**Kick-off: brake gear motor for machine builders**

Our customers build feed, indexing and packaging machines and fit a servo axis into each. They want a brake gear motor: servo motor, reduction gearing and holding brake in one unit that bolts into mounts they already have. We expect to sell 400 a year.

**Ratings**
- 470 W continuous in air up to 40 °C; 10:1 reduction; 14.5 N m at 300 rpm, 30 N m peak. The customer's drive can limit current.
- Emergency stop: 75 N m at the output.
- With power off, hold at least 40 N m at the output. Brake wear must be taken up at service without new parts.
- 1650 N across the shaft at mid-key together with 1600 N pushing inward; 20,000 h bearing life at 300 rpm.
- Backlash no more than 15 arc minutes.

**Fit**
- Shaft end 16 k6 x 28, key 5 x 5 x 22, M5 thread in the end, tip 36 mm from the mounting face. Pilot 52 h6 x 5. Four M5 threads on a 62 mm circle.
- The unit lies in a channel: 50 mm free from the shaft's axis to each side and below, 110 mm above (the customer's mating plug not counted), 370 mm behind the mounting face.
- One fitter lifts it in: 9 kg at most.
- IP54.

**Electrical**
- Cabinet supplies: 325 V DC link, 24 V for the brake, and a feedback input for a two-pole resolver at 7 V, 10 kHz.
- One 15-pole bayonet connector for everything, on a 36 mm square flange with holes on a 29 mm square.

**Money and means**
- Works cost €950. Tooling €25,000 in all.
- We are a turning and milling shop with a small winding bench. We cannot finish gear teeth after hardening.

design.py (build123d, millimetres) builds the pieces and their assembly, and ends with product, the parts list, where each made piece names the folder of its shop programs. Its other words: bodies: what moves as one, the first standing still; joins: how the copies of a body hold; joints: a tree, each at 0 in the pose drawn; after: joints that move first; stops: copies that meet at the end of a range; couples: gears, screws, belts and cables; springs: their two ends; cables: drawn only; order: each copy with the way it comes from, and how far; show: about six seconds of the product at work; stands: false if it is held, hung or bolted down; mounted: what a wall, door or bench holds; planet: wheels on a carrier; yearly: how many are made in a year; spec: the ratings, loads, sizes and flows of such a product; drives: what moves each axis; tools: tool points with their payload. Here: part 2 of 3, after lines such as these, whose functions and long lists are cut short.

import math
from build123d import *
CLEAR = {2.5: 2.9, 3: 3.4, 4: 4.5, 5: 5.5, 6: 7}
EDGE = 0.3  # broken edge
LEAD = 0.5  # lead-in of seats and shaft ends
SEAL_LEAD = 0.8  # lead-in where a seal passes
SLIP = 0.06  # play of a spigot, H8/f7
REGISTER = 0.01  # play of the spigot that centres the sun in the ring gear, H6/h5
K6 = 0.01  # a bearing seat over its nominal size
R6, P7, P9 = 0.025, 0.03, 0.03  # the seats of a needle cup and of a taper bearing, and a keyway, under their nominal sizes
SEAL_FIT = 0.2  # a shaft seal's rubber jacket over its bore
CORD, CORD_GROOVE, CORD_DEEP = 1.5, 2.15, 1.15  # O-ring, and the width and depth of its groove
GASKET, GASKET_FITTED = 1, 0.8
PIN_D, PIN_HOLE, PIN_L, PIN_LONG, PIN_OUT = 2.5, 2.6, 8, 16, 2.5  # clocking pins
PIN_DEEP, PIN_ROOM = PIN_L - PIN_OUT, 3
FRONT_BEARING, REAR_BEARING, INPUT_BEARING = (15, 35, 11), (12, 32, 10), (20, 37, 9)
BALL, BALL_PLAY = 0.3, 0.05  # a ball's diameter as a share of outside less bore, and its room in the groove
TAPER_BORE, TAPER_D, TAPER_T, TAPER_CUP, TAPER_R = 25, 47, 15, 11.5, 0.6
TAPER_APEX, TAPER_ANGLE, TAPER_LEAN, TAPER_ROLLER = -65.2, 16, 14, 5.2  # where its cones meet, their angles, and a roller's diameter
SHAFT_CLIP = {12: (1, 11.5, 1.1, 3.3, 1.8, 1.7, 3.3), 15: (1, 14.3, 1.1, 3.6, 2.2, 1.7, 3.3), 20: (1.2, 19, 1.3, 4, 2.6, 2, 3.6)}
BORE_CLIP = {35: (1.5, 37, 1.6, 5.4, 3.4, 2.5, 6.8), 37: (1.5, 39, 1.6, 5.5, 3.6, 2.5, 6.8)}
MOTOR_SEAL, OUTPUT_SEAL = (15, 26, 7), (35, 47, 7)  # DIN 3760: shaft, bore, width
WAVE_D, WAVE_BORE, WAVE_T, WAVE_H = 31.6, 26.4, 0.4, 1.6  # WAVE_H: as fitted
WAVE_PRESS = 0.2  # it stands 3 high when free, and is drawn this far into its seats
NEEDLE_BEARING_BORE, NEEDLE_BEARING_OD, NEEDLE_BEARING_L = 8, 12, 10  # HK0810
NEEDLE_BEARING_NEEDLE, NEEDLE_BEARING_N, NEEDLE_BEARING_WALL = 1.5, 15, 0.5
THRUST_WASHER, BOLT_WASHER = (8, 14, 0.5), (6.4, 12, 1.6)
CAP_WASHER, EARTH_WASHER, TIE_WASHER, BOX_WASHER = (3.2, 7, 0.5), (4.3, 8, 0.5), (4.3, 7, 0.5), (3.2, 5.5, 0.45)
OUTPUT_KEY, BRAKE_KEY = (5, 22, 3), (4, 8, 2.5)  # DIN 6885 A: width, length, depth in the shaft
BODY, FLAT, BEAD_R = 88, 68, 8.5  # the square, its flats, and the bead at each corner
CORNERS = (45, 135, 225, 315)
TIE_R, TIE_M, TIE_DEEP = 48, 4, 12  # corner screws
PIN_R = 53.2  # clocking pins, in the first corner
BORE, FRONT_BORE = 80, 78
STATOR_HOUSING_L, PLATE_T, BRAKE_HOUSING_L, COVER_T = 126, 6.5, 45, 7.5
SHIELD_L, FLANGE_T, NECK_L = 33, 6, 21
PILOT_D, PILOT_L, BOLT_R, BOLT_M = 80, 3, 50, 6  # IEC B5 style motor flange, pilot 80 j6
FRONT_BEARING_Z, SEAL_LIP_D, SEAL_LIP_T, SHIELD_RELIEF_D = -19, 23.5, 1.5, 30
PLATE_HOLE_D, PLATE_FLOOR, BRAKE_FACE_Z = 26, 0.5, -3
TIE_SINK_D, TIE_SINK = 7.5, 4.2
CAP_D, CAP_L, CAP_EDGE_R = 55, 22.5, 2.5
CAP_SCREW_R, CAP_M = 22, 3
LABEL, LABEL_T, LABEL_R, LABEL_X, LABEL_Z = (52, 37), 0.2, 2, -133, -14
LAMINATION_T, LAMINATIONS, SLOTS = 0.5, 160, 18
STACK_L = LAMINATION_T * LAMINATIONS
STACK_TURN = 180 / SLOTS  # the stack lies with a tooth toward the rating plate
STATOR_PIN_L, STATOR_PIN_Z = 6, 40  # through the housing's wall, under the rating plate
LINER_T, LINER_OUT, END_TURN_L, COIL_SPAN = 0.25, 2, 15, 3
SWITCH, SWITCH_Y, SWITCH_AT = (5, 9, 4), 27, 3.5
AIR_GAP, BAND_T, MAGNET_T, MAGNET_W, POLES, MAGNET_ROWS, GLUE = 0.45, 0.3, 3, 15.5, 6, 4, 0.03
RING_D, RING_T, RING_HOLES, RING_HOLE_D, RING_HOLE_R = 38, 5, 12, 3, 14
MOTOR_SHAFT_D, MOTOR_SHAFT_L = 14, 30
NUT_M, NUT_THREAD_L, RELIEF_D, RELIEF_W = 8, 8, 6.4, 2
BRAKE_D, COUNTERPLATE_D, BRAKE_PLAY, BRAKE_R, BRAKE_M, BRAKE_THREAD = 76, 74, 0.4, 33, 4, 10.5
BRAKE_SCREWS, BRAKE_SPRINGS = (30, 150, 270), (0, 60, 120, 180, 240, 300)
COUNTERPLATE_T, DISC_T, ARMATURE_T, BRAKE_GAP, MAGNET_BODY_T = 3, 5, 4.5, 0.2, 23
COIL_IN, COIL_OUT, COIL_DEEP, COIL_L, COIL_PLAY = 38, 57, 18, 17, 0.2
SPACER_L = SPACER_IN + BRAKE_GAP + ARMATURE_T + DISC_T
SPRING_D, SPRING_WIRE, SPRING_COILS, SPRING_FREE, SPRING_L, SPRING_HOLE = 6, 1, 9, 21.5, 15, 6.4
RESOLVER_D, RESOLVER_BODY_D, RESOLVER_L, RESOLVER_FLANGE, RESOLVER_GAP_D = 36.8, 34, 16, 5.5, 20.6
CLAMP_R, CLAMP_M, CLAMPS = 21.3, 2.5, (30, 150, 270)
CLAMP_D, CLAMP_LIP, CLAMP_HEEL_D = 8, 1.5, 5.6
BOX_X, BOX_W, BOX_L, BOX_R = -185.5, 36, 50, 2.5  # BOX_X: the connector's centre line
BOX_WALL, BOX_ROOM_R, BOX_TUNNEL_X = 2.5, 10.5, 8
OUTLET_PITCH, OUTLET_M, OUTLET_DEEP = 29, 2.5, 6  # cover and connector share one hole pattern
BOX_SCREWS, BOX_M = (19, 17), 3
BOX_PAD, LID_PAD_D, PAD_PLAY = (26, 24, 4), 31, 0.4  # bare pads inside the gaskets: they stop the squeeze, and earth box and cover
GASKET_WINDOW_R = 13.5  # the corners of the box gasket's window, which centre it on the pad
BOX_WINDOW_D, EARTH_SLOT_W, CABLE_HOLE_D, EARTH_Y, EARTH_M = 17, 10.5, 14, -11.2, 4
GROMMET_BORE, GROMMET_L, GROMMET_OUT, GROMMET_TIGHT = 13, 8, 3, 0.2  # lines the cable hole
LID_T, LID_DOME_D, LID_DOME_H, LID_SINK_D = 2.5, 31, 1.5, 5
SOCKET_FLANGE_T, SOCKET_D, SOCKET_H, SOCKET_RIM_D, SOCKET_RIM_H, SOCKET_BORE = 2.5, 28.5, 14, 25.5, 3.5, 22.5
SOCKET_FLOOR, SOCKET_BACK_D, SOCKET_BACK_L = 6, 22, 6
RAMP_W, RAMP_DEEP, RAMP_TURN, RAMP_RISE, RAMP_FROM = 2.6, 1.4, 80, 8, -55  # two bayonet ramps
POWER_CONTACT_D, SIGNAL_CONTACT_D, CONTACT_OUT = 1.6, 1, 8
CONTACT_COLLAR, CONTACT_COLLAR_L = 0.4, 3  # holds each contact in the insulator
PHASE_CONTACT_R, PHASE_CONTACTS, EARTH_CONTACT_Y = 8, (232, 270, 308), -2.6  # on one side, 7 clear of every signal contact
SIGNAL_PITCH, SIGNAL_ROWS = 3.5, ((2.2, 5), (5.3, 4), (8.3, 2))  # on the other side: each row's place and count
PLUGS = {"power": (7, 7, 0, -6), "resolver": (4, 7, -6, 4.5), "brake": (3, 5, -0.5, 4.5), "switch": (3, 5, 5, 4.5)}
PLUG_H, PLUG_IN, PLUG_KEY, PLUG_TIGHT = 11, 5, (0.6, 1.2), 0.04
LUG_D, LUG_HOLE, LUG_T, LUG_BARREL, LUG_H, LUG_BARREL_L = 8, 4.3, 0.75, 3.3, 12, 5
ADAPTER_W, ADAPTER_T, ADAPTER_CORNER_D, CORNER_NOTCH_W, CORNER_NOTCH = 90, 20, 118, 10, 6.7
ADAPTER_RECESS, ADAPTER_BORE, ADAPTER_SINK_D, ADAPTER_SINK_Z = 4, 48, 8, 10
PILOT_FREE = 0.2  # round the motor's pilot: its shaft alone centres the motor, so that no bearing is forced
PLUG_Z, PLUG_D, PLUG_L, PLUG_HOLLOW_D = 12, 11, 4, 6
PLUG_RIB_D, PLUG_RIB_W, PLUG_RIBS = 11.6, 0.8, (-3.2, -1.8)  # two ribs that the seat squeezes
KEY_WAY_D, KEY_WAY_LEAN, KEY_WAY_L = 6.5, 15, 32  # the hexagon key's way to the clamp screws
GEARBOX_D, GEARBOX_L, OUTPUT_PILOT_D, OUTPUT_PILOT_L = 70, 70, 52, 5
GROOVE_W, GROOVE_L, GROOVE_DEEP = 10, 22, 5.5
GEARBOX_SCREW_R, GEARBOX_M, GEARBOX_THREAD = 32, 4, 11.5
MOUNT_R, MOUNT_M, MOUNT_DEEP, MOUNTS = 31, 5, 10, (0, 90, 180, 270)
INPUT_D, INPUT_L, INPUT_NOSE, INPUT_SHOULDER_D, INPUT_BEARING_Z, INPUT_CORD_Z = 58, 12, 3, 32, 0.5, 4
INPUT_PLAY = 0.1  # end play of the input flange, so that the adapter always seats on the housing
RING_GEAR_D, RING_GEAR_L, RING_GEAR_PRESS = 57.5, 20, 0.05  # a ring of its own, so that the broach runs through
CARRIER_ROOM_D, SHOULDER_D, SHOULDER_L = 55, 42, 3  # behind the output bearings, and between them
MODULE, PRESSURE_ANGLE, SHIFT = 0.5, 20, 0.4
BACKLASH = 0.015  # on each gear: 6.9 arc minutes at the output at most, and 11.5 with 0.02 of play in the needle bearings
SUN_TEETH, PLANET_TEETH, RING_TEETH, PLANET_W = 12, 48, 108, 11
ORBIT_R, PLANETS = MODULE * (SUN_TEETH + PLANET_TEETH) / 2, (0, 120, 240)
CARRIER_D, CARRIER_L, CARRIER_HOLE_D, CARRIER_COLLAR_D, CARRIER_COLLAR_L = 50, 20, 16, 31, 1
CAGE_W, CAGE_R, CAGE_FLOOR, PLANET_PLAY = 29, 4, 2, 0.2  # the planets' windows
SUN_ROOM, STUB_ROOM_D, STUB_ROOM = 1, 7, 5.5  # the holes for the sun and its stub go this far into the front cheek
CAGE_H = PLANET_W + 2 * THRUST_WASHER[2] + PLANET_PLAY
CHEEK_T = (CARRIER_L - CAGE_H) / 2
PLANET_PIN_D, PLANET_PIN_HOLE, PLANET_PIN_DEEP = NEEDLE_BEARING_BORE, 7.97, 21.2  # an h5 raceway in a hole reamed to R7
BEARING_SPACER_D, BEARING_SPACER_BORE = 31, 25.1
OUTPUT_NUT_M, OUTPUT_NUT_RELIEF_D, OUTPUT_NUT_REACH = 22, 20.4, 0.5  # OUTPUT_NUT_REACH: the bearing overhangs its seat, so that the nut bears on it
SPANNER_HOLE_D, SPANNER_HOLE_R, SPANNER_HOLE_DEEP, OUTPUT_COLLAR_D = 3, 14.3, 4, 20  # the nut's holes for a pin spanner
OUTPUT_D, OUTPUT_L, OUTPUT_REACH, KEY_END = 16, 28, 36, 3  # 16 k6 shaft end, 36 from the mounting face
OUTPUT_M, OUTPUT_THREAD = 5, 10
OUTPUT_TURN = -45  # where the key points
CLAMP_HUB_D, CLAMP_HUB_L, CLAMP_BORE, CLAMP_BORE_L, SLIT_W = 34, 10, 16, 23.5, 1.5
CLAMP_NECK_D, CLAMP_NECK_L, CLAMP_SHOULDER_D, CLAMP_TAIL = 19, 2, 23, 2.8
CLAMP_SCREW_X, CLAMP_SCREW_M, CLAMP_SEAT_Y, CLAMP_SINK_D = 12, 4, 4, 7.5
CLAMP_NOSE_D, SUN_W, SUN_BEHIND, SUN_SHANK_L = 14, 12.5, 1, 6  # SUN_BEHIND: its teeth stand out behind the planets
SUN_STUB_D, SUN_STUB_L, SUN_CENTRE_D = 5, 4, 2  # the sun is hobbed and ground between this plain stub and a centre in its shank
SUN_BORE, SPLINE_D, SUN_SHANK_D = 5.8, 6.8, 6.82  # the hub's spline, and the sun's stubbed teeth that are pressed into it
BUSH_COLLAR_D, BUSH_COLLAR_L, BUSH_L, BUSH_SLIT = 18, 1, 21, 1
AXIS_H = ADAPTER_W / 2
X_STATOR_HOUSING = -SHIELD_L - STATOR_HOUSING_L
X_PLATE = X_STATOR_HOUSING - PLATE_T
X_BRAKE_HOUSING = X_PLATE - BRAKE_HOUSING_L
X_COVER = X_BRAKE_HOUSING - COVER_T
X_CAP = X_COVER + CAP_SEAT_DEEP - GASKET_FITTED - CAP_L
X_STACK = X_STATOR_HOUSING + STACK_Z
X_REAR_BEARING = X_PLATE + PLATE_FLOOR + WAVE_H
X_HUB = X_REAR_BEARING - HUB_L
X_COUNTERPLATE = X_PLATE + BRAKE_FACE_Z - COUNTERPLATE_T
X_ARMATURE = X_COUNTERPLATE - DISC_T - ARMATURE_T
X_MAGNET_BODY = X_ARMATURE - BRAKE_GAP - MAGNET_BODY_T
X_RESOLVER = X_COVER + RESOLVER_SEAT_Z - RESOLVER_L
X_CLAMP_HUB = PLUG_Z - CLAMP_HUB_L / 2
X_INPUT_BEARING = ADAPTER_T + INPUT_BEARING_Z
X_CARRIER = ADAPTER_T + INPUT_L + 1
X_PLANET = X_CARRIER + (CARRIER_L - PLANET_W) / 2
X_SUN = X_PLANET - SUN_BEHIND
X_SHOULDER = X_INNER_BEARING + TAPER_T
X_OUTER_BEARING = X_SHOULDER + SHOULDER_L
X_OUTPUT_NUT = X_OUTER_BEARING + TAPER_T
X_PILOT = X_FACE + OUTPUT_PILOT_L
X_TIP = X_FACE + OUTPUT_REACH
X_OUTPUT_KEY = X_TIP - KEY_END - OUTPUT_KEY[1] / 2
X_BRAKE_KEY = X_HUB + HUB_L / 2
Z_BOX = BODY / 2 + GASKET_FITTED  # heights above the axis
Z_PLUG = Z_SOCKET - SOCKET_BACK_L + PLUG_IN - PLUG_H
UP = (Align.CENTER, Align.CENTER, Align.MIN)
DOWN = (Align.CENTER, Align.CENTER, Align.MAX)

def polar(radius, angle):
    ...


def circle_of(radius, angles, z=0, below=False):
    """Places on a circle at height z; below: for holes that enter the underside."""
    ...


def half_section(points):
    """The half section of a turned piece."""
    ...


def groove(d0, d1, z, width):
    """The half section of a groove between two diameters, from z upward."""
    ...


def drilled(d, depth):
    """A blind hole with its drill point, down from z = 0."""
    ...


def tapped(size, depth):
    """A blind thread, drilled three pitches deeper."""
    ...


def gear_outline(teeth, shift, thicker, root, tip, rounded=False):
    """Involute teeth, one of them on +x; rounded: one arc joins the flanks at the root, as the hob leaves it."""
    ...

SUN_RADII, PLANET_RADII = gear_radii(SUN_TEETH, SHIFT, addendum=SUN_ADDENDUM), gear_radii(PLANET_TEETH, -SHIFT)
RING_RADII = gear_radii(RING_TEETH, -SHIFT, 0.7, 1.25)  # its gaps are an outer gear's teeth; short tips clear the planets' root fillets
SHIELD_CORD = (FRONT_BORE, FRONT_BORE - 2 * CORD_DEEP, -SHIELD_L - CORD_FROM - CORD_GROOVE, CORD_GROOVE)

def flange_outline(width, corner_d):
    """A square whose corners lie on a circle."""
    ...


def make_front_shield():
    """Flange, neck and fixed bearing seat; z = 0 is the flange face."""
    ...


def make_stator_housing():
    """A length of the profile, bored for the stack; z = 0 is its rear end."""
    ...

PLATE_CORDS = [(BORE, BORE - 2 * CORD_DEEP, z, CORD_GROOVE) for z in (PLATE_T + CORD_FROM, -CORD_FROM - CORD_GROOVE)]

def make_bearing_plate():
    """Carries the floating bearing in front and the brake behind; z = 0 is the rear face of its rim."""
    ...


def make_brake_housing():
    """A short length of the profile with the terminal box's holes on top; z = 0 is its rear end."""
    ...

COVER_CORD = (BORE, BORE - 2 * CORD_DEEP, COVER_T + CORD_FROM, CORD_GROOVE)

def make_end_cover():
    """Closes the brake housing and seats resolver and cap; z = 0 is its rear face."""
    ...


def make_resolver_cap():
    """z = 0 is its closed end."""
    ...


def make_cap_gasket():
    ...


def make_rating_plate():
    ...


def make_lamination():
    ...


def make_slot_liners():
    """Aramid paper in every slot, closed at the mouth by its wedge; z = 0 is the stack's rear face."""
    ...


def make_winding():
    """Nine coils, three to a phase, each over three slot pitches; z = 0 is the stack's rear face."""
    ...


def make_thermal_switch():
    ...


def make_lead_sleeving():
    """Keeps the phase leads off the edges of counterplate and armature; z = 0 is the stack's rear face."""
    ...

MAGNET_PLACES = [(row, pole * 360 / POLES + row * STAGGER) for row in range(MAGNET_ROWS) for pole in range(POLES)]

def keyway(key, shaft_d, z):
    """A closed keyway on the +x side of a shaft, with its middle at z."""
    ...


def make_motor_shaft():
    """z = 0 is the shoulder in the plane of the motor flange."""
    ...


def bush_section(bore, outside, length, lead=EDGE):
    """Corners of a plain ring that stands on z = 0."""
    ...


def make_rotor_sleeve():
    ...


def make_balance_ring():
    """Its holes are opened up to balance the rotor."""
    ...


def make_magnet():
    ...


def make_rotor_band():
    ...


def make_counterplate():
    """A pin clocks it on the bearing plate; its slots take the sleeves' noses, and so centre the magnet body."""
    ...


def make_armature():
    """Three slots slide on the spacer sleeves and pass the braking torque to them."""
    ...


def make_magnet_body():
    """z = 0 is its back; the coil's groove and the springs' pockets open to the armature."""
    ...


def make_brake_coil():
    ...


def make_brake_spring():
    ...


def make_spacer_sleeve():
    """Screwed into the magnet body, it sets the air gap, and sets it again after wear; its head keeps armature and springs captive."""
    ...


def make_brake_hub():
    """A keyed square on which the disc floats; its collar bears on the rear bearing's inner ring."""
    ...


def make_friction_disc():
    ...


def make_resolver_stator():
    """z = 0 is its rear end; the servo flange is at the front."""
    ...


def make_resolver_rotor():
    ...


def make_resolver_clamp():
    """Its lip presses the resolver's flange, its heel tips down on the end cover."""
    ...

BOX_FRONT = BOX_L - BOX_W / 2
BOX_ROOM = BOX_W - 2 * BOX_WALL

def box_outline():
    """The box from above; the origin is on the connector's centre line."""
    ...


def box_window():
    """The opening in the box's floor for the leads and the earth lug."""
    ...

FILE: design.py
def make_terminal_box():
    """Two like outlets, on top and in front, take connector and cover either way round."""
    front = Plane((BOX_FRONT, 0, BOX_W / 2), x_dir=(0, 1, 0), z_dir=(1, 0, 0))
    with BuildPart() as box:
        extrude(box_outline(), BOX_W)
        with BuildSketch():
            RectangleRounded(*BOX_PAD)
        extrude(amount=-GASKET_FITTED)
        with BuildSketch(front):
            Rectangle(BOX_W, BOX_W)
            RectangleRounded(BOX_W, BOX_W, BOX_R, mode=Mode.SUBTRACT)
        extrude(amount=BOX_W - BOX_L, mode=Mode.SUBTRACT)
        with BuildSketch(Plane.XY.offset(BOX_W)):
            RectangleRounded(BOX_ROOM, BOX_ROOM, BOX_ROOM_R)
        extrude(amount=BOX_WALL - BOX_W, mode=Mode.SUBTRACT)
        with BuildSketch(front):
            Circle(SOCKET_D / 2)
        extrude(amount=BOX_TUNNEL_X - BOX_FRONT, mode=Mode.SUBTRACT)
        extrude(box_window(), BOX_WALL, both=True, mode=Mode.SUBTRACT)
        with Locations((0, 0, BOX_WALL)):
            with GridLocations(*BOX_SCREWS, 2, 2):
                Hole(CLEAR[BOX_M] / 2, BOX_WALL + GASKET_FITTED)
        with Locations(Plane.XY.offset(BOX_W), front):
            with GridLocations(OUTLET_PITCH, OUTLET_PITCH, 2, 2):
                add(tapped(OUTLET_M, OUTLET_DEEP), mode=Mode.SUBTRACT)
    return box.part


def make_box_gasket():
    """Strips as narrow as the box's wall, so that its screws can squeeze them: a closed loop on the brake housing, and a rim under the overhang."""
    with BuildPart() as gasket:
        with BuildSketch():
            add(box_outline())
            RectangleRounded(BOX_ROOM, BOX_ROOM, GASKET_WINDOW_R, mode=Mode.SUBTRACT)
            with Locations((BOX_W / 2, 0)):
                RectangleRounded(BOX_L - BOX_W - BOX_WALL, BOX_ROOM, BOX_R, align=(Align.MIN, Align.CENTER), mode=Mode.SUBTRACT)
        extrude(amount=GASKET)
    return gasket.part


def make_outlet_gasket():
    with BuildPart() as gasket:
        with BuildSketch():
            RectangleRounded(BOX_W, BOX_W, BOX_R)
            Circle((LID_PAD_D + PAD_PLAY) / 2, mode=Mode.SUBTRACT)
            with GridLocations(OUTLET_PITCH, OUTLET_PITCH, 2, 2):
                Circle(CLEAR[BOX_M] / 2, mode=Mode.SUBTRACT)
        extrude(amount=GASKET)
    return gasket.part


LID_BALL = (LID_DOME_D**2 / 4 + LID_DOME_H**2) / (2 * LID_DOME_H)


def make_box_cover():
    """A domed lid on the outlet that isn't used; z = 0 lies on the gasket."""
    with BuildPart() as cover:
        with BuildSketch():
            RectangleRounded(BOX_W, BOX_W, BOX_R)
        extrude(amount=LID_T)
        Cylinder(LID_PAD_D / 2, GASKET_FITTED, align=DOWN)
        with BuildSketch(Plane.XZ):
            with Locations((0, LID_T + LID_DOME_H - LID_BALL)):
                Circle(LID_BALL)
            with Locations((0, LID_T)):
                Rectangle(LID_DOME_D, LID_DOME_D, align=(Align.MIN, Align.MIN), mode=Mode.INTERSECT)
        revolve(axis=Axis.Z)
        with Locations((0, 0, LID_T)):
            with GridLocations(OUTLET_PITCH, OUTLET_PITCH, 2, 2):
                CounterSinkHole(CLEAR[OUTLET_M] / 2, LID_SINK_D / 2, counter_sink_angle=90)
    return cover.part


POWER_CONTACTS = [*[polar(PHASE_CONTACT_R, a) for a in PHASE_CONTACTS], (0, EARTH_CONTACT_Y)]
SIGNAL_CONTACTS = [((k - (count - 1) / 2) * SIGNAL_PITCH, y) for y, count in SIGNAL_ROWS for k in range(count)]


def plug_section(name):
    """A plug's body with the rib that keys it; the switch's rib is off centre, so that it doesn't fit the brake's socket."""
    length, width, *_ = PLUGS[name]
    with BuildSketch() as section:
        Rectangle(length, width)
        with Locations((length / 2, width / 4 * (name == "switch"))):
            Rectangle(*PLUG_KEY, align=(Align.MIN, Align.CENTER))
    return section.sketch


def make_plug(name):
    """z = 0 is where its leads leave; its crimp contacts stay undrawn"""
    with BuildPart() as plug:
        extrude(plug_section(name), PLUG_H)
        chamfer(plug.edges().group_by(Axis.Z)[-1], 0.2)
    return plug.part


def make_connector():
    """Flanged bayonet receptacle with four keyed sockets in its insulator's back; z = 0 lies on the gasket."""
    with BuildPart() as ramp:
        with BuildLine():
            path = Helix(RAMP_RISE * 360 / RAMP_TURN, RAMP_RISE, SOCKET_D / 2, center=(0, 0, SOCKET_H + RAMP_W / 2 - RAMP_RISE))
        with BuildSketch(Plane.XZ):
            with Locations((SOCKET_D / 2, SOCKET_H + RAMP_W / 2 - RAMP_RISE)):
                Rectangle(2 * RAMP_DEEP, RAMP_W)
        sweep(path=path, is_frenet=True)
    with BuildPart() as shell:
        with BuildSketch():
            RectangleRounded(BOX_W, BOX_W, BOX_R)
            with GridLocations(OUTLET_PITCH, OUTLET_PITCH, 2, 2):
                Circle(CLEAR[OUTLET_M] / 2, mode=Mode.SUBTRACT)
        extrude(amount=SOCKET_FLANGE_T)
        top = SOCKET_H + SOCKET_RIM_H
        revolve(half_section([
            (0, -SOCKET_BACK_L), (SOCKET_BACK_D, -SOCKET_BACK_L, LEAD), (SOCKET_BACK_D, 0), (SOCKET_D, 0), (SOCKET_D, SOCKET_H, EDGE),
            (SOCKET_RIM_D, SOCKET_H), (SOCKET_RIM_D, top, EDGE), (SOCKET_BORE, top, EDGE), (SOCKET_BORE, SOCKET_FLOOR), (0, SOCKET_FLOOR)]), Axis.Z)
        with PolarLocations(0, 2, start_angle=RAMP_FROM):
            add(ramp.part, mode=Mode.SUBTRACT)
        with Locations((0, -SOCKET_BORE / 2, SOCKET_FLOOR)):
            Box(2, 2, top - SOCKET_FLOOR - 1, align=UP)  # the key that clocks the plug
        with BuildSketch(Plane.XY.offset(-SOCKET_BACK_L)):
            for name, (_, _, x, y) in PLUGS.items():
                with Locations((x, y)):
                    add(plug_section(name))
            offset(amount=-PLUG_TIGHT / 2, kind=Kind.INTERSECTION)
        extrude(amount=PLUG_IN, mode=Mode.SUBTRACT)
        add(make_connector_contacts(), mode=Mode.SUBTRACT)
    return shell.part


def make_connector_contacts():
    """Their tails, which run on into the sockets, stay undrawn"""
    with BuildPart() as contacts:
        for places, d in ((POWER_CONTACTS, POWER_CONTACT_D), (SIGNAL_CONTACTS, SIGNAL_CONTACT_D)):
            with Locations(places):
                Cylinder(d / 2, SOCKET_FLOOR + CONTACT_OUT, align=UP)
                Cylinder(d / 2 + CONTACT_COLLAR, CONTACT_COLLAR_L, align=UP)
    return contacts.part


def make_grommet():
    """Keeps the leads off the edges of the cable hole; z = 0 is its upper end."""
    with BuildPart() as grommet:
        revolve(groove(GROMMET_BORE, CABLE_HOLE_D + GROMMET_TIGHT, -GROMMET_L, GROMMET_L), Axis.Z)
    return grommet.part


LUG_X = LUG_D / 2 + LUG_BARREL / 2 + 0.2


def make_earth_lug():
    """A ring terminal whose barrel is bent upright."""
    with BuildPart() as lug:
        with BuildSketch():
            Circle(LUG_D / 2)
            Rectangle(LUG_X - LUG_BARREL / 2 + LUG_T, LUG_BARREL - 1, align=(Align.MIN, Align.CENTER))
            Circle(LUG_HOLE / 2, mode=Mode.SUBTRACT)
        extrude(amount=LUG_T)
        with Locations((LUG_X - LUG_BARREL / 2 + LUG_T / 2, 0, 0)):
            Box(LUG_T, LUG_BARREL - 1, LUG_H - LUG_BARREL_L + 1, align=UP)
        with Locations((LUG_X, 0, LUG_H)):
            Cylinder(LUG_BARREL / 2, LUG_BARREL_L, align=DOWN)
            Hole(LUG_BARREL / 2 - LUG_T, LUG_BARREL_L)
    return lug.part


# ================================================================ gearhead
ADAPTER_INSIDE = [
    (PILOT_D + PILOT_FREE + 2 * LEAD, 0), (PILOT_D + PILOT_FREE, LEAD), (PILOT_D + PILOT_FREE, ADAPTER_RECESS), (ADAPTER_BORE, ADAPTER_RECESS, EDGE),
    (ADAPTER_BORE, ADAPTER_T - LEAD), (ADAPTER_BORE + 2 * LEAD, ADAPTER_T)]


def make_adapter():
    """Joins the motor's flange to the gearhead; z = 0 lies on the motor."""
    with BuildPart() as adapter:
        extrude(flange_outline(ADAPTER_W, ADAPTER_CORNER_D), ADAPTER_T)
        revolve(half_section([(0, 0), *ADAPTER_INSIDE, (0, ADAPTER_T)]), Axis.Z, mode=Mode.SUBTRACT)
        with BuildSketch(Plane.XY.offset(ADAPTER_T)):
            with PolarLocations(BOLT_R + CORNER_NOTCH_W, len(CORNERS), start_angle=CORNERS[0]):
                SlotCenterToCenter(2 * CORNER_NOTCH_W, CORNER_NOTCH_W)
        extrude(amount=-CORNER_NOTCH, mode=Mode.SUBTRACT)
        with Locations(circle_of(BOLT_R, CORNERS)):
            Hole(BOLT_M / 2)
        with Locations(circle_of(GEARBOX_SCREW_R, CORNERS, below=True)):
            CounterBoreHole(CLEAR[GEARBOX_M] / 2, ADAPTER_SINK_D / 2, ADAPTER_SINK_Z)
        with Locations(circle_of(GEARBOX_SCREW_R, [0], ADAPTER_T)):
            add(drilled(PIN_HOLE, PIN_ROOM), mode=Mode.SUBTRACT)
        with Locations(Location((0, ADAPTER_W / 2, PLUG_Z), (-90, 0, 0))):
            Hole(PLUG_D / 2, PLUG_L)
            with Locations(Rotation(0, -KEY_WAY_LEAN, 0)):
                Hole(KEY_WAY_D / 2, KEY_WAY_L)
    return adapter.part


def make_access_plug():
    """z = 0 is its outer face."""
    with BuildPart() as plug:
        revolve(half_section([
            (0, -PLUG_L), (PLUG_D, -PLUG_L, LEAD), (PLUG_D, 0, EDGE), (PLUG_HOLLOW_D, 0, EDGE),
            (PLUG_HOLLOW_D, 1 - PLUG_L), (0, 1 - PLUG_L)]), Axis.Z)
        for z in PLUG_RIBS:
            revolve(half_section([(PLUG_D, z), (PLUG_RIB_D, z + PLUG_RIB_W), (PLUG_D, z + PLUG_RIB_W)]), Axis.Z)
    return plug.part


INPUT_END = INPUT_L - INPUT_PLAY
INPUT_OUTSIDE = [(ADAPTER_BORE - SLIP, -INPUT_NOSE, LEAD), (ADAPTER_BORE - SLIP, 0), (INPUT_D - REGISTER, 0, EDGE), (INPUT_D - REGISTER, INPUT_END, LEAD)]
INPUT_INSIDE = [
    (INPUT_SHOULDER_D, INPUT_END, EDGE), (INPUT_SHOULDER_D, INPUT_BEARING_Z + INPUT_BEARING[2]),
    (INPUT_BEARING[1], INPUT_BEARING_Z + INPUT_BEARING[2]), (INPUT_BEARING[1], -INPUT_NOSE, LEAD)]
INPUT_CORD = (INPUT_D, INPUT_D - 2 * CORD_DEEP, INPUT_CORD_Z, CORD_GROOVE)
INPUT_CLIP = (INPUT_BEARING[1], BORE_CLIP[37][1], INPUT_BEARING_Z - BORE_CLIP[37][2], BORE_CLIP[37][2])


def make_input_flange():
    """Holds the input bearing and centres the adapter on the gearhead; z = 0 lies on the adapter."""
    with BuildPart() as flange:
        revolve(half_section(INPUT_OUTSIDE + INPUT_INSIDE), Axis.Z)
        revolve(groove(*INPUT_CORD), Axis.Z, mode=Mode.SUBTRACT)
        revolve(groove(*INPUT_CLIP), Axis.Z, mode=Mode.SUBTRACT)
    return flange.part


CLAMP_SEAT_Z = X_INPUT_BEARING - X_CLAMP_HUB
CLAMP_SEAT_END = CLAMP_SEAT_Z + INPUT_BEARING[2] + CLAMP_TAIL
CLAMP_HUB_END = X_SUN - X_CLAMP_HUB
CLAMP_HUB_OUTSIDE = [
    (CLAMP_HUB_D, 0, EDGE), (CLAMP_HUB_D, CLAMP_HUB_L, EDGE), (CLAMP_SHOULDER_D, CLAMP_HUB_L), (CLAMP_SHOULDER_D, CLAMP_SEAT_Z),
    (INPUT_BEARING[0] + K6, CLAMP_SEAT_Z), (INPUT_BEARING[0] + K6, CLAMP_SEAT_END, EDGE), (CLAMP_NOSE_D, CLAMP_SEAT_END),
    (CLAMP_NOSE_D, CLAMP_HUB_END, LEAD)]
CLAMP_HUB_INSIDE = [(SUN_BORE, CLAMP_HUB_END, EDGE), (SUN_BORE, CLAMP_BORE_L), (CLAMP_BORE, CLAMP_BORE_L), (CLAMP_BORE, 0, LEAD)]
SPLINE = (SUN_TEETH, SHIFT, -BACKLASH, SUN_BORE / 2 - 0.05, SPLINE_D / 2)
CLAMP_HUB_GROOVES = [
    (CLAMP_SHOULDER_D, CLAMP_NECK_D, CLAMP_HUB_L, CLAMP_NECK_L),
    (INPUT_BEARING[0] + 1, SHAFT_CLIP[20][1], CLAMP_SEAT_Z + INPUT_BEARING[2], SHAFT_CLIP[20][2])]


def clamp_screw_places():
    """Two opposed screws across the slit, so that the hub stays in balance."""
    return [Rotation(0, 0, turn) * Location((CLAMP_SCREW_X, CLAMP_SEAT_Y, CLAMP_HUB_L / 2), (-90, 0, 0)) for turn in (0, 180)]


def make_clamp_hub():
    """Grips the motor shaft and carries the sun; z = 0 faces the motor."""
    with BuildPart() as hub:
        revolve(half_section(CLAMP_HUB_OUTSIDE + CLAMP_HUB_INSIDE), Axis.Z)
        for cut in CLAMP_HUB_GROOVES:
            revolve(groove(*cut), Axis.Z, mode=Mode.SUBTRACT)
        Box(CLAMP_HUB_D, SLIT_W, CLAMP_HUB_L + CLAMP_NECK_L, align=UP, mode=Mode.SUBTRACT)
        with Locations(clamp_screw_places()):
            Cylinder(CLAMP_SINK_D / 2, CLAMP_HUB_D / 2, align=UP, mode=Mode.SUBTRACT)
            Box(CLAMP_SINK_D, CLAMP_SINK_D, CLAMP_HUB_D / 2, align=(Align.MIN, Align.CENTER, Align.MIN), mode=Mode.SUBTRACT)
            Hole(CLEAR[CLAMP_SCREW_M] / 2, CLAMP_SEAT_Y)
            Hole(CLAMP_SCREW_M / 2, CLAMP_HUB_D)
        with BuildSketch(Plane.XY.offset(CLAMP_BORE_L)):
            add(gear_outline(*SPLINE))
        extrude(amount=CLAMP_HUB_END - CLAMP_BORE_L, mode=Mode.SUBTRACT)
    return hub.part


SUN_OUTSIDE = [
    (SUN_SHANK_D, -SUN_SHANK_L, LEAD), (SUN_SHANK_D, 0), (2 * SUN_RADII[1], 0), (2 * SUN_RADII[1], SUN_W),
    (SUN_STUB_D, SUN_W), (SUN_STUB_D, SUN_W + SUN_STUB_L, EDGE)]

def make_sun_pinion():
    """Its teeth run on, with their tips ground down, as the spline of its shank; z = 0 is the step that stops on the hub."""
    with BuildPart() as pinion:
        centre = [(0, SUN_CENTRE_D / 2 / math.tan(math.radians(30)) - SUN_SHANK_L), (SUN_CENTRE_D, -SUN_SHANK_L)]
        revolve(half_section([*centre, *SUN_OUTSIDE, (0, SUN_W + SUN_STUB_L)]), Axis.Z)
        with BuildSketch(Plane.XY.offset(-SUN_SHANK_L)):
            Circle(SUN_RADII[1] + 1)
            add(gear_outline(SUN_TEETH, SHIFT, -BACKLASH, *SUN_RADII), mode=Mode.SUBTRACT)
        extrude(amount=SUN_SHANK_L + SUN_W, mode=Mode.SUBTRACT)
    return pinion.part


BUSH_OUTSIDE = [(BUSH_COLLAR_D, -BUSH_COLLAR_L), (BUSH_COLLAR_D, 0), (CLAMP_BORE - 0.02, 0), (CLAMP_BORE - 0.02, BUSH_L, EDGE)]
BUSH_INSIDE = [(MOTOR_SHAFT_D, BUSH_L), (MOTOR_SHAFT_D, -BUSH_COLLAR_L, LEAD)]


def make_slit_sleeve():
    """Makes up the difference between hub and motor shaft; z = 0 lies on the hub."""
    with BuildPart() as sleeve:
        revolve(half_section(BUSH_OUTSIDE + BUSH_INSIDE), Axis.Z)
        Box(BUSH_COLLAR_D, BUSH_SLIT, 3 * BUSH_L, align=(Align.MIN, Align.CENTER, Align.CENTER), mode=Mode.SUBTRACT)
    return sleeve.part


GEARBOX_END = GEARBOX_L + OUTPUT_PILOT_L
GEARBOX_OUTSIDE = [(GEARBOX_D, 0, EDGE), (GEARBOX_D, GEARBOX_L, LEAD), (OUTPUT_PILOT_D, GEARBOX_L), (OUTPUT_PILOT_D, GEARBOX_END, LEAD)]
SHOULDER_Z, RING_GEAR_END = X_SHOULDER - ADAPTER_T, INPUT_L + RING_GEAR_L
TAPER_SEAT, TAPER_SEAT_END = TAPER_D - P7, SHOULDER_Z + SHOULDER_L + TAPER_CUP
GEARBOX_FRONT_BORE = [
    (OUTPUT_SEAL[1], GEARBOX_END, SEAL_LEAD), (OUTPUT_SEAL[1], TAPER_SEAT_END + LEAD), (TAPER_SEAT, TAPER_SEAT_END),
    (TAPER_SEAT, SHOULDER_Z + SHOULDER_L), (SHOULDER_D, SHOULDER_Z + SHOULDER_L)]
GEARBOX_REAR_BORE = [
    (SHOULDER_D, SHOULDER_Z), (TAPER_SEAT, SHOULDER_Z), (TAPER_SEAT, SHOULDER_Z - TAPER_CUP, LEAD), (CARRIER_ROOM_D, SHOULDER_Z - TAPER_CUP),
    (CARRIER_ROOM_D, RING_GEAR_END), (RING_GEAR_D, RING_GEAR_END), (RING_GEAR_D, INPUT_L + EDGE), (INPUT_D, INPUT_L), (INPUT_D, 0, SEAL_LEAD)]
GROOVE_R = GEARBOX_D / 2 - GROOVE_DEEP + GROOVE_W / 2
GROOVE_Z = GEARBOX_L - GROOVE_L + GROOVE_W / 2


def make_gearhead_housing():
    """Holds the ring gear, and the output bearings on both sides of a shoulder; z = 0 lies on the adapter."""
    with BuildPart() as scallop:
        with BuildSketch(Plane.XZ):
            with Locations((0, GROOVE_L / 2)):
                SlotCenterToCenter(GROOVE_L, GROOVE_W, rotation=90)
            split(bisect_by=Plane.YZ)
        revolve(axis=Axis.Z)
    with BuildPart() as housing:
        revolve(half_section(GEARBOX_OUTSIDE + GEARBOX_FRONT_BORE + GEARBOX_REAR_BORE), Axis.Z)
        with Locations((0, 0, GROOVE_Z)):
            with PolarLocations(GROOVE_R, len(CORNERS), start_angle=CORNERS[0]):
                add(scallop.part, mode=Mode.SUBTRACT)
        with Locations(circle_of(MOUNT_R, MOUNTS, GEARBOX_L)):
            add(tapped(MOUNT_M, MOUNT_DEEP), mode=Mode.SUBTRACT)
        with Locations(circle_of(GEARBOX_SCREW_R, CORNERS, below=True)):
            add(tapped(GEARBOX_M, GEARBOX_THREAD), mode=Mode.SUBTRACT)
        with Locations(circle_of(GEARBOX_SCREW_R, [0], below=True)):
            add(drilled(PIN_D, PIN_DEEP), mode=Mode.SUBTRACT)
    return housing.part


RING_GEAR_SECTION = [
    (RING_GEAR_D + RING_GEAR_PRESS, 0, EDGE), (RING_GEAR_D + RING_GEAR_PRESS, RING_GEAR_L, EDGE),
    (2 * RING_RADII[0], RING_GEAR_L, EDGE), (2 * RING_RADII[0], 0, SEAL_LEAD)]


def make_ring_gear():
    """Its press fit closes it by 0.04, which leaves 0.015 of backlash to the planets; z = 0 is the end with their lead-in."""
    with BuildPart() as ring:
        revolve(half_section(RING_GEAR_SECTION), Axis.Z)
        with BuildSketch():
            add(gear_outline(RING_TEETH, -SHIFT, BACKLASH, *RING_RADII))
        extrude(amount=RING_GEAR_L, mode=Mode.SUBTRACT)
    return ring.part


def make_planet():
    with BuildPart() as planet:
        revolve(half_section(bush_section(NEEDLE_BEARING_OD - R6, 2 * PLANET_RADII[1], PLANET_W)), Axis.Z)
        with BuildSketch():
            Circle(PLANET_RADII[1] + 1)
            add(gear_outline(PLANET_TEETH, -SHIFT, -BACKLASH, *PLANET_RADII, rounded=True), mode=Mode.SUBTRACT)
        extrude(amount=PLANET_W, mode=Mode.SUBTRACT)
    return planet.part


CARRIER_END = X_TIP - X_CARRIER
CARRIER_SEAT_Z = CARRIER_L + CARRIER_COLLAR_L
CARRIER_SEAT_END = X_OUTPUT_NUT - OUTPUT_NUT_REACH - X_CARRIER
CARRIER_OUTSIDE = [
    (CARRIER_D, 0, LEAD), (CARRIER_D, CARRIER_L, LEAD), (CARRIER_COLLAR_D, CARRIER_L), (CARRIER_COLLAR_D, CARRIER_SEAT_Z),
    (TAPER_BORE + K6, CARRIER_SEAT_Z), (TAPER_BORE + K6, CARRIER_SEAT_END, LEAD), (OUTPUT_NUT_M, CARRIER_SEAT_END),
    (OUTPUT_NUT_M, X_PILOT - X_CARRIER, LEAD), (OUTPUT_COLLAR_D, X_PILOT - X_CARRIER), (OUTPUT_COLLAR_D, CARRIER_END - OUTPUT_L, 1.2),
    (OUTPUT_D + K6, CARRIER_END - OUTPUT_L), (OUTPUT_D + K6, CARRIER_END, SEAL_LEAD)]
CARRIER_RELIEF = (OUTPUT_NUT_M, OUTPUT_NUT_RELIEF_D, CARRIER_SEAT_END, RELIEF_W)


def make_carrier_shaft():
    """Planet cage and output shaft in one; z = 0 is the cage's rear face, the keyway is on +x."""
    with BuildPart() as window:
        with BuildSketch(Plane((CAGE_FLOOR, 0, CARRIER_L / 2), x_dir=(0, 1, 0), z_dir=(1, 0, 0))):
            RectangleRounded(CAGE_W, CAGE_H, CAGE_R)
        extrude(amount=CARRIER_D / 2)
    with BuildPart() as carrier:
        revolve(half_section([(0, 0), *CARRIER_OUTSIDE, (0, CARRIER_END)]), Axis.Z)
        revolve(groove(*CARRIER_RELIEF), Axis.Z, mode=Mode.SUBTRACT)
        Hole(CARRIER_HOLE_D / 2, CHEEK_T + CAGE_H + SUN_ROOM)
        Hole(STUB_ROOM_D / 2, CHEEK_T + CAGE_H + STUB_ROOM)
        with PolarLocations(0, len(PLANETS)):
            add(window.part, mode=Mode.SUBTRACT)
        with Locations(circle_of(ORBIT_R, PLANETS)):
            Hole(PLANET_PIN_HOLE / 2, PLANET_PIN_DEEP)
        extrude(keyway(OUTPUT_KEY, OUTPUT_D, X_OUTPUT_KEY - X_CARRIER), OUTPUT_KEY[0], mode=Mode.SUBTRACT)
        with Locations((0, 0, CARRIER_END)):
            add(tapped(OUTPUT_M, OUTPUT_THREAD), mode=Mode.SUBTRACT)
    return carrier.part


def make_bearing_spacer():
    """Between the output bearings' inner rings: it is ground to the measured pair, for 0.02 of preload."""
    with BuildPart() as spacer:
        revolve(half_section(bush_section(BEARING_SPACER_BORE, BEARING_SPACER_D, SHOULDER_L)), Axis.Z)
    return spacer.part


OUTPUT_NUT_L = X_PILOT - X_OUTPUT_NUT
OUTPUT_NUT_OUTSIDE = [(OUTPUT_SEAL[0], 0, EDGE), (OUTPUT_SEAL[0], OUTPUT_NUT_L, SEAL_LEAD)]


def make_output_nut():
    """Clamps both inner rings on their spacer, and the seal runs on it; z = 0 lies on the bearing."""
    with BuildPart() as nut:
        revolve(half_section([*OUTPUT_NUT_OUTSIDE, (OUTPUT_NUT_M, OUTPUT_NUT_L), (OUTPUT_NUT_M, 0)]), Axis.Z)
        with Locations(circle_of(SPANNER_HOLE_R, (0, 180), OUTPUT_NUT_L)):
            add(drilled(SPANNER_HOLE_D, SPANNER_HOLE_DEEP), mode=Mode.SUBTRACT)
    return nut.part


# ================================================================ standard parts
def raceway(z, angle=TAPER_ANGLE):
    """The diameter of a taper bearing's cone at a height above its outer ring's back."""
    return 2 * (z - TAPER_APEX) * math.tan(math.radians(angle))


def make_taper_outer_ring():
    """z = 0 is its back."""
    with BuildPart() as ring:
        revolve(half_section([(TAPER_D, 0, TAPER_R), (TAPER_D, TAPER_CUP), (raceway(TAPER_CUP) + 0.1, TAPER_CUP), (raceway(0) + 0.1, 0)]), Axis.Z)
    return ring.part


def make_taper_inner_ring():
    """Its back is at z = TAPER_T; rollers and cage are drawn as one cone with it"""
    inner, low, high = 2 * TAPER_LEAN - TAPER_ANGLE, 0.1 * TAPER_T, 0.85 * TAPER_T
    small_rib, large_rib = raceway(low, inner) + 0.4 * TAPER_ROLLER, raceway(high, inner) + 0.6 * TAPER_ROLLER
    with BuildPart() as ring:
        revolve(half_section([
            (TAPER_BORE, 0, EDGE), (small_rib, 0), (small_rib, low), (raceway(low), low), (raceway(high), high),
            (large_rib, high), (large_rib, TAPER_T), (TAPER_BORE, TAPER_T, TAPER_R)]), Axis.Z)
    return ring.part


def make_inner_ring(bore, outside, width):
    with BuildPart() as ring:
        revolve(half_section([(bore + 0.32 * (outside - bore), 0), (bore + 0.32 * (outside - bore), width), (bore, width, EDGE), (bore, 0, EDGE)]), Axis.Z)
        with Locations((0, 0, width / 2)):
            Torus((bore + outside) / 4, BALL * (outside - bore) / 2 + BALL_PLAY, mode=Mode.SUBTRACT)
    return ring.part


def make_outer_ring(bore, outside, width):
    """Cage, seals and the balls, as one ring in the inner ring's groove, are drawn as part of it"""
    seal_in, seal_out = bore + 0.32 * (outside - bore) + 0.1, outside - 0.25 * (outside - bore)
    with BuildPart() as ring:
        revolve(half_section([
            (outside, 0, EDGE), (outside, width, EDGE), (seal_out, width), (seal_out, width - EDGE), (seal_in, width - EDGE),
            (seal_in, EDGE), (seal_out, EDGE), (seal_out, 0)]), Axis.Z)
        with Locations((0, 0, width / 2)):
            Torus((bore + outside) / 4, BALL * (outside - bore) / 2)
    return ring.part


def make_needle_bearing_cup():
    with BuildPart() as cup:
        Cylinder(NEEDLE_BEARING_OD / 2, NEEDLE_BEARING_L)
        fillet(cup.edges().filter_by(GeomType.CIRCLE), 0.8 * NEEDLE_BEARING_WALL)  # drawn and rolled over
        Cylinder(NEEDLE_BEARING_OD / 2 - NEEDLE_BEARING_WALL, NEEDLE_BEARING_L - 2 * NEEDLE_BEARING_WALL, mode=Mode.SUBTRACT)
        Cylinder(NEEDLE_BEARING_BORE / 2 + 0.2 * NEEDLE_BEARING_NEEDLE, NEEDLE_BEARING_L, mode=Mode.SUBTRACT)  # the lips keep the cage in
    return Pos(0, 0, NEEDLE_BEARING_L / 2) * cup.part


def make_needle_bearing_needles():
    middle, room = (NEEDLE_BEARING_BORE + NEEDLE_BEARING_NEEDLE) / 2, NEEDLE_BEARING_L - 2 * NEEDLE_BEARING_WALL
    with BuildPart() as needles:
        Cylinder(middle + 0.25 * NEEDLE_BEARING_NEEDLE, room - 0.2)  # the cage
        Cylinder(middle - 0.2 * NEEDLE_BEARING_NEEDLE, room, mode=Mode.SUBTRACT)
        with PolarLocations(middle, NEEDLE_BEARING_N):
            Cylinder(NEEDLE_BEARING_NEEDLE / 2 - 0.01, room - 0.4 * NEEDLE_BEARING_NEEDLE - 0.6)
    return Pos(0, 0, NEEDLE_BEARING_L / 2) * needles.part


def make_shaft_circlip(d):
    thick, floor, _, lug, back, hole, gap = SHAFT_CLIP[d]
    inner, across = floor / 2, gap / 2 + lug / 2
    with BuildPart() as ring:
        with BuildSketch():
            with Locations((0, 0.2 * back)):
                Circle(inner + 0.8 * back)
            with Locations((-across, -0.6 * inner), (across, -0.6 * inner)):
                Rectangle(lug, inner + lug, align=(Align.CENTER, Align.MAX))
            Circle(inner + lug, mode=Mode.INTERSECT)
            Circle(inner, mode=Mode.SUBTRACT)
            Rectangle(gap, inner + 2 * lug, align=(Align.CENTER, Align.MAX), mode=Mode.SUBTRACT)
            with Locations([(side * across, -math.sqrt((inner + lug - hole) ** 2 - across**2)) for side in (-1, 1)]):
                Circle(hole / 2, mode=Mode.SUBTRACT)
        extrude(amount=thick)
    return ring.part


def make_bore_circlip(d):
    thick, floor, _, lug, back, hole, gap = BORE_CLIP[d]
    outer = floor / 2
    reach = outer - lug + hole
    turn = math.degrees(math.asin((gap / 2 + hole) / reach))
    with BuildPart() as ring:
        with BuildSketch():
            Circle(outer)
            with Locations((0, -0.2 * back)):
                Circle(outer - 0.8 * back, mode=Mode.SUBTRACT)
            with PolarLocations(reach, 2, start_angle=-90 - turn, angular_range=2 * turn, endpoint=True):
                Circle(hole)
                Circle(hole / 2, mode=Mode.SUBTRACT)
            Rectangle(gap, floor, align=(Align.CENTER, Align.MAX), mode=Mode.SUBTRACT)
        extrude(amount=thick)
    return ring.part


def make_shaft_seal(shaft, outside, width):
    """z = 0 is the air side."""
    room = outside + SEAL_FIT - shaft
    case = [(0.93, 0), (1, 0.1), (1, 0.9), (0.93, 1), (0.76, 1), (0.72, 0.95), (0.72, 0.28)]
    lip = [(0.3, 0.28), (0.25, 0.42), (0.3, 0.56), (0.36, 0.6), (0.36, 0.88), (0.3, 0.95), (0.23, 0.95), (0, 0.72), (0.205, 0.28), (0.22, 0)]
    with BuildPart() as seal:
        revolve(half_section([(shaft + a * room, b * width) for a, b in case] + [(shaft + 2 * a * width, b * width) for a, b in lip]), Axis.Z)
    return seal.part


def make_wave_washer():
    wave = (WAVE_H + WAVE_PRESS - WAVE_T) / 2
    rims = [Edge.make_spline([(*polar(d / 2, a), wave + wave * math.cos(math.radians(3 * a))) for a in range(0, 360, 10)], periodic=True) for d in (WAVE_BORE, WAVE_D)]
    with BuildPart() as washer:
        extrude(Face.make_surface_from_curves(*rims), amount=WAVE_T, dir=(0, 0, 1))
    return washer.part


def make_o_ring(bore):
    with BuildPart() as ring:
        Torus((bore + CORD) / 2, CORD / 2)
    return ring.part


def make_washer(bore, outside, thick, play=0.06):
    with BuildPart() as washer:
        revolve(groove(bore + play, outside, 0, thick), Axis.Z)
    return washer.part


def make_key(width, length, _):
    with BuildPart() as key:
        with BuildSketch():
            SlotOverall(length, width)
        extrude(amount=width)
        chamfer(key.edges().group_by(Axis.Z)[0] + key.edges().group_by(Axis.Z)[-1], 0.2)
    return key.part


def make_planet_pin():
    with BuildPart() as pin:
        revolve(half_section([(0, 0), (PLANET_PIN_D, 0, LEAD), (PLANET_PIN_D, CARRIER_L, LEAD), (0, CARRIER_L)]), Axis.Z)
    return pin.part


def make_spring_pin(d, length):
    with BuildPart() as pin:
        revolve(half_section([(d, 0, 0.12 * d), (d, length, 0.12 * d), (0.6 * d, length), (0.6 * d, 0)]), Axis.Z)
        Box(d, 0.3, length, align=(Align.MIN, Align.CENTER, Align.MIN), mode=Mode.SUBTRACT)
    return pin.part


def shank(size, length):
    return [(size, 0), (size, -length, 0.12 * size), (0, -length)]


def hexagon(flats, z):
    with BuildSketch(Plane.XY.offset(z)) as sketch:
        RegularPolygon(flats / 2, 6, major_radius=False)
    return sketch.sketch


def make_cap_screw(size, length):
    head, key = {3: (5.5, 2.5), 4: (7, 3), 5: (8.5, 4)}[size]
    with BuildPart() as screw:
        revolve(half_section([(0, size), (head, size, 0.1 * size), (head, 0), *shank(size, length)]), Axis.Z)
        extrude(hexagon(key, size), -0.55 * size, mode=Mode.SUBTRACT)
    return screw.part


def make_button_screw(size, length, head=7.6, high=2.2, key=2.5):
    with BuildPart() as screw:
        revolve(half_section([(0, high), (head, high), (head, 0), *shank(size, length)]), Axis.Z)
        fillet(screw.edges().sort_by(Axis.Z)[-1], 0.85 * high)
        extrude(hexagon(key, high), -0.6 * high, mode=Mode.SUBTRACT)
    return screw.part


def make_pan_screw(size, length):
    head, high = {2.5: (5, 2.1), 3: (5.6, 2.4)}[size]
    with BuildPart() as screw:
        revolve(half_section([(0, high), (head, high), (head, 0), *shank(size, length)]), Axis.Z)
        fillet(screw.edges().sort_by(Axis.Z)[-1], 0.55 * high)
        with Locations((0, 0, high)):
            with PolarLocations(0, 2, angular_range=180):
                Box(0.55 * head, 0.12 * head, high, mode=Mode.SUBTRACT)
    return screw.part


def make_sunk_screw(size, length):
    with BuildPart() as screw:
        revolve(half_section([(0, 0), (LID_SINK_D, 0), (size, (size - LID_SINK_D) / 2), *shank(size, length)[1:]]), Axis.Z)
        with PolarLocations(0, 2, angular_range=180):
            Box(0.5 * LID_SINK_D, 0.12 * LID_SINK_D, 1.6, mode=Mode.SUBTRACT)
    return screw.part


def make_hexagon_bolt(size, length, flats=10, high=4):
    with BuildPart() as bolt:
        extrude(hexagon(flats, 0), high)
        revolve(half_section([(0, 0), (1.2 * flats, 0), (1.2 * flats, high - 0.6), (flats, high), (0, high)]), Axis.Z, mode=Mode.INTERSECT)
        revolve(half_section([(0, 0), *shank(size, length)]), Axis.Z)
    return bolt.part


def make_nut(size, flats=13, high=6.8):
    with BuildPart() as nut:
        extrude(hexagon(flats, 0), high)
        revolve(half_section([(size, 0), (1.2 * flats, 0, 1.3), (1.2 * flats, high, 1.3), (size, high)]), Axis.Z, mode=Mode.INTERSECT)
    return nut.part


# ================================================================ assembly
def on_axis(x, turn=0, radius=0, back=False):
    """A place on the centre line, or at a radius from it; back: the piece's z points to the rear."""
    return Location(Plane((x, 0, AXIS_H), x_dir=(0, 1, 0), z_dir=(1, 0, 0))) * Rotation(0, 0, turn) * Location((radius, 0, 0), (180 * back, 0, 0))


def on_top(height, x=0, y=0):
    """A place in the terminal box, at a height above the centre line."""
    return Location((BOX_X + x, y, AXIS_H + height))


def key_place(x, turn, key, shaft_d):
    return on_axis(x, turn, shaft_d / 2 - key[2]) * Rotation(0, 90, 0)


def square(width, depth):
    return [(i * width / 2, j * depth / 2) for i in (-1, 1) for j in (-1, 1)]


if __name__ == "__main__":
    lamination, magnet, balance_ring, planet = make_lamination(), make_magnet(), make_balance_ring(), make_planet()
    spring, spacer, clamp, outlet_gasket = make_brake_spring(), make_spacer_sleeve(), make_resolver_clamp(), make_outlet_gasket()
    needle_cup, needles, planet_pin = make_needle_bearing_cup(), make_needle_bearing_needles(), make_planet_pin()
    thrust_washer, sealing_washer = make_washer(*THRUST_WASHER), make_washer(*CAP_WASHER, play=0)
    output_inner, output_outer = make_taper_inner_ring(), make_taper_outer_ring()
    tie_washer, box_washer = make_washer(*TIE_WASHER, play=0), make_washer(*BOX_WASHER, play=0)
    o_ring, clocking_pin = make_o_ring(BORE - 2 * CORD), make_spring_pin(PIN_D, PIN_L)
    shield_screw, tie_screw, brake_screw = make_button_screw(TIE_M, 16), make_cap_screw(TIE_M, 65), make_cap_screw(BRAKE_M, 45)
    small_screw, cap_screw, box_screw = make_pan_screw(OUTLET_M, 8), make_pan_screw(CAP_M, 30), make_cap_screw(BOX_M, 8)
    cover_screw, clamp_screw, adapter_screw = make_sunk_screw(OUTLET_M, 8), make_cap_screw(CLAMP_SCREW_M, 12), make_cap_screw(GEARBOX_M, 20)
    flange_bolt, bolt_washer = make_hexagon_bolt(BOLT_M, 14), make_washer(*BOLT_WASHER, play=0)

    orbits = [OUTPUT_TURN + a for a in PLANETS]
    hub_place = on_axis(X_CLAMP_HUB, KEY_WAY_LEAN)
    outlet = on_top(Z_BOX + BOX_W / 2, BOX_FRONT) * Rotation(0, 90, 0)
    squeeze = (GASKET - GASKET_FITTED) / 2
    x_needles = X_PLANET + (PLANET_W - NEEDLE_BEARING_L) / 2
    x_clamp = X_RESOLVER + RESOLVER_L - RESOLVER_FLANGE - CLAMP_LIP
    plug_places = {name: on_top(Z_PLUG, x, y) for name, (_, _, x, y) in PLUGS.items()}
    taper_places = [on_axis(X_SHOULDER, back=True), on_axis(X_OUTER_BEARING)]
    x_cords = [X_PLATE + PLATE_CORDS[0][2], X_PLATE + PLATE_CORDS[1][2], X_COVER + COVER_CORD[2]]

    assembly = Compound(children=[
        on_axis(X_STATOR_HOUSING) * make_stator_housing(),  # Stator housing-1
        on_axis(0) * make_front_shield(),  # Front shield-1
        on_axis(X_PLATE) * make_bearing_plate(),  # Bearing plate-1
        on_axis(X_BRAKE_HOUSING) * make_brake_housing(),  # Brake housing-1
        on_axis(X_COVER) * make_end_cover(),  # End cover-1
        on_axis(X_CAP) * make_resolver_cap(),  # Resolver cap-1
        on_axis(X_CAP + CAP_L - squeeze) * make_cap_gasket(),  # Cap gasket-1
        Location((LABEL_X, BODY / 2, AXIS_H + LABEL_Z), (-90, 0, 0)) * make_rating_plate(),  # Rating plate-1
        on_axis(SHIELD_CORD[2] + CORD_GROOVE / 2) * make_o_ring(FRONT_BORE - 2 * CORD),  # Shield O-ring-1
        *[on_axis(x + CORD_GROOVE / 2) * o_ring for x in x_cords],  # Housing O-ring
        on_axis(-SHIELD_L - PIN_DEEP, CORNERS[0], PIN_R) * clocking_pin,  # Clocking pin-1
        on_axis(X_BRAKE_HOUSING - PIN_OUT, CORNERS[0], PIN_R) * clocking_pin,  # Clocking pin-2
        on_axis(ADAPTER_T - PIN_OUT, 0, GEARBOX_SCREW_R) * clocking_pin,  # Clocking pin-3
        on_axis(X_PLATE + BRAKE_FACE_Z - PIN_OUT, 0, BRAKE_R) * clocking_pin,  # Clocking pin-4
        on_axis(X_STATOR_HOUSING + STATOR_PIN_Z, 0, BODY / 2) * Rotation(0, -90, 0) * make_spring_pin(PIN_D, STATOR_PIN_L),  # Stator pin-1
        on_axis(X_PLATE + (PLATE_T - PIN_LONG) / 2, CORNERS[0], PIN_R) * make_spring_pin(PIN_D, PIN_LONG),  # Plate pin-1
        *[on_axis(-FLANGE_T - NECK_L, a, TIE_R) * shield_screw for a in CORNERS],  # Shield screw
        *[on_axis(X_COVER + TIE_SINK, a, TIE_R, back=True) * tie_washer for a in CORNERS],  # Tie washer
        *[on_axis(X_COVER + TIE_SINK - TIE_WASHER[2], a, TIE_R, back=True) * tie_screw for a in CORNERS],  # Tie screw
        *[on_axis(X_CAP, a, CAP_SCREW_R, back=True) * sealing_washer for a in (0, 180)],  # Sealing washer
        *[on_axis(X_CAP - CAP_WASHER[2], a, CAP_SCREW_R, back=True) * cap_screw for a in (0, 180)],  # Cap screw

        *[on_axis(X_STACK + k * LAMINATION_T, STACK_TURN) * lamination for k in range(LAMINATIONS)],  # Lamination
        on_axis(X_STACK, STACK_TURN) * make_slot_liners(),  # Slot liners-1
        on_axis(X_STACK, STACK_TURN) * make_winding(),  # Stator winding-1
        on_axis(X_STACK - END_TURN_L) * Location((SWITCH_AT, SWITCH_Y, 0), (0, 0, 90)) * make_thermal_switch(),  # Thermal switch-1
        on_axis(X_STACK) * make_lead_sleeving(),  # Lead sleeving-1

        on_axis(0) * make_motor_shaft(),  # Motor shaft-1
        on_axis(X_STACK) * make_rotor_sleeve(),  # Rotor sleeve-1
        *[on_axis(x) * balance_ring for x in (X_STACK + STACK_L, X_STACK - RING_T)],  # Balance ring
        *[on_axis(X_STACK + k * STACK_L / MAGNET_ROWS, a) * magnet for k, a in MAGNET_PLACES],  # Rotor magnet
        on_axis(X_STACK) * make_rotor_band(),  # Rotor band-1
        on_axis(FRONT_BEARING_Z) * make_inner_ring(*FRONT_BEARING),  # Front bearing inner ring-1
        on_axis(FRONT_BEARING_Z) * make_outer_ring(*FRONT_BEARING),  # Front bearing outer ring-1
        on_axis(FRONT_BEARING_Z - BORE_CLIP[35][0]) * make_bore_circlip(35),  # Bore circlip 35-1
        on_axis(FRONT_BEARING_Z + FRONT_BEARING[2]) * make_shaft_circlip(15),  # Shaft circlip 15-1
        on_axis(PILOT_L, back=True) * make_shaft_seal(*MOTOR_SEAL),  # Motor shaft seal-1
        on_axis(X_REAR_BEARING) * make_inner_ring(*REAR_BEARING),  # Rear bearing inner ring-1
        on_axis(X_REAR_BEARING) * make_outer_ring(*REAR_BEARING),  # Rear bearing outer ring-1
        on_axis(X_PLATE + PLATE_FLOOR - WAVE_PRESS / 2) * make_wave_washer(),  # Wave washer-1

        key_place(X_BRAKE_KEY, 0, BRAKE_KEY, REAR_BEARING[0]) * make_key(*BRAKE_KEY),  # Brake key-1
        on_axis(X_HUB) * make_brake_hub(),  # Brake hub-1
        on_axis(X_HUB - SHAFT_CLIP[12][0]) * make_shaft_circlip(12),  # Shaft circlip 12-1
        on_axis(X_COUNTERPLATE) * make_counterplate(),  # Counterplate-1
        on_axis(X_COUNTERPLATE - DISC_T) * make_friction_disc(),  # Friction disc-1
        on_axis(X_ARMATURE) * make_armature(),  # Brake armature-1

        on_axis(X_MAGNET_BODY) * make_magnet_body(),  # Brake magnet body-1
        on_axis(X_MAGNET_BODY + MAGNET_BODY_T - COIL_DEEP) * make_brake_coil(),  # Brake coil-1
        *[on_axis(X_ARMATURE - SPRING_L, a, BRAKE_R) * spring for a in BRAKE_SPRINGS],  # Brake spring
        *[on_axis(X_COUNTERPLATE - SPACER_L, a, BRAKE_R) * spacer for a in BRAKE_SCREWS],  # Spacer sleeve
        *[on_axis(X_MAGNET_BODY, a, BRAKE_R, back=True) * brake_screw for a in BRAKE_SCREWS],  # Brake screw

        on_axis(X_RESOLVER) * make_resolver_stator(),  # Resolver stator-1
        on_axis(X_RESOLVER) * make_resolver_rotor(),  # Resolver rotor-1
        on_axis(X_RESOLVER, back=True) * make_nut(NUT_M),  # Resolver nut-1
        *[on_axis(x_clamp, a, CLAMP_R) * clamp for a in CLAMPS],  # Resolver clamp
        *[on_axis(x_clamp, a, CLAMP_R, back=True) * small_screw for a in CLAMPS],  # Resolver screw

        on_top(BODY / 2 - squeeze) * make_box_gasket(),  # Box gasket-1
        on_top(Z_BOX) * make_terminal_box(),  # Terminal box-1
        *[on_top(Z_BOX + BOX_WALL, x, y) * box_washer for x, y in square(*BOX_SCREWS)],  # Box washer
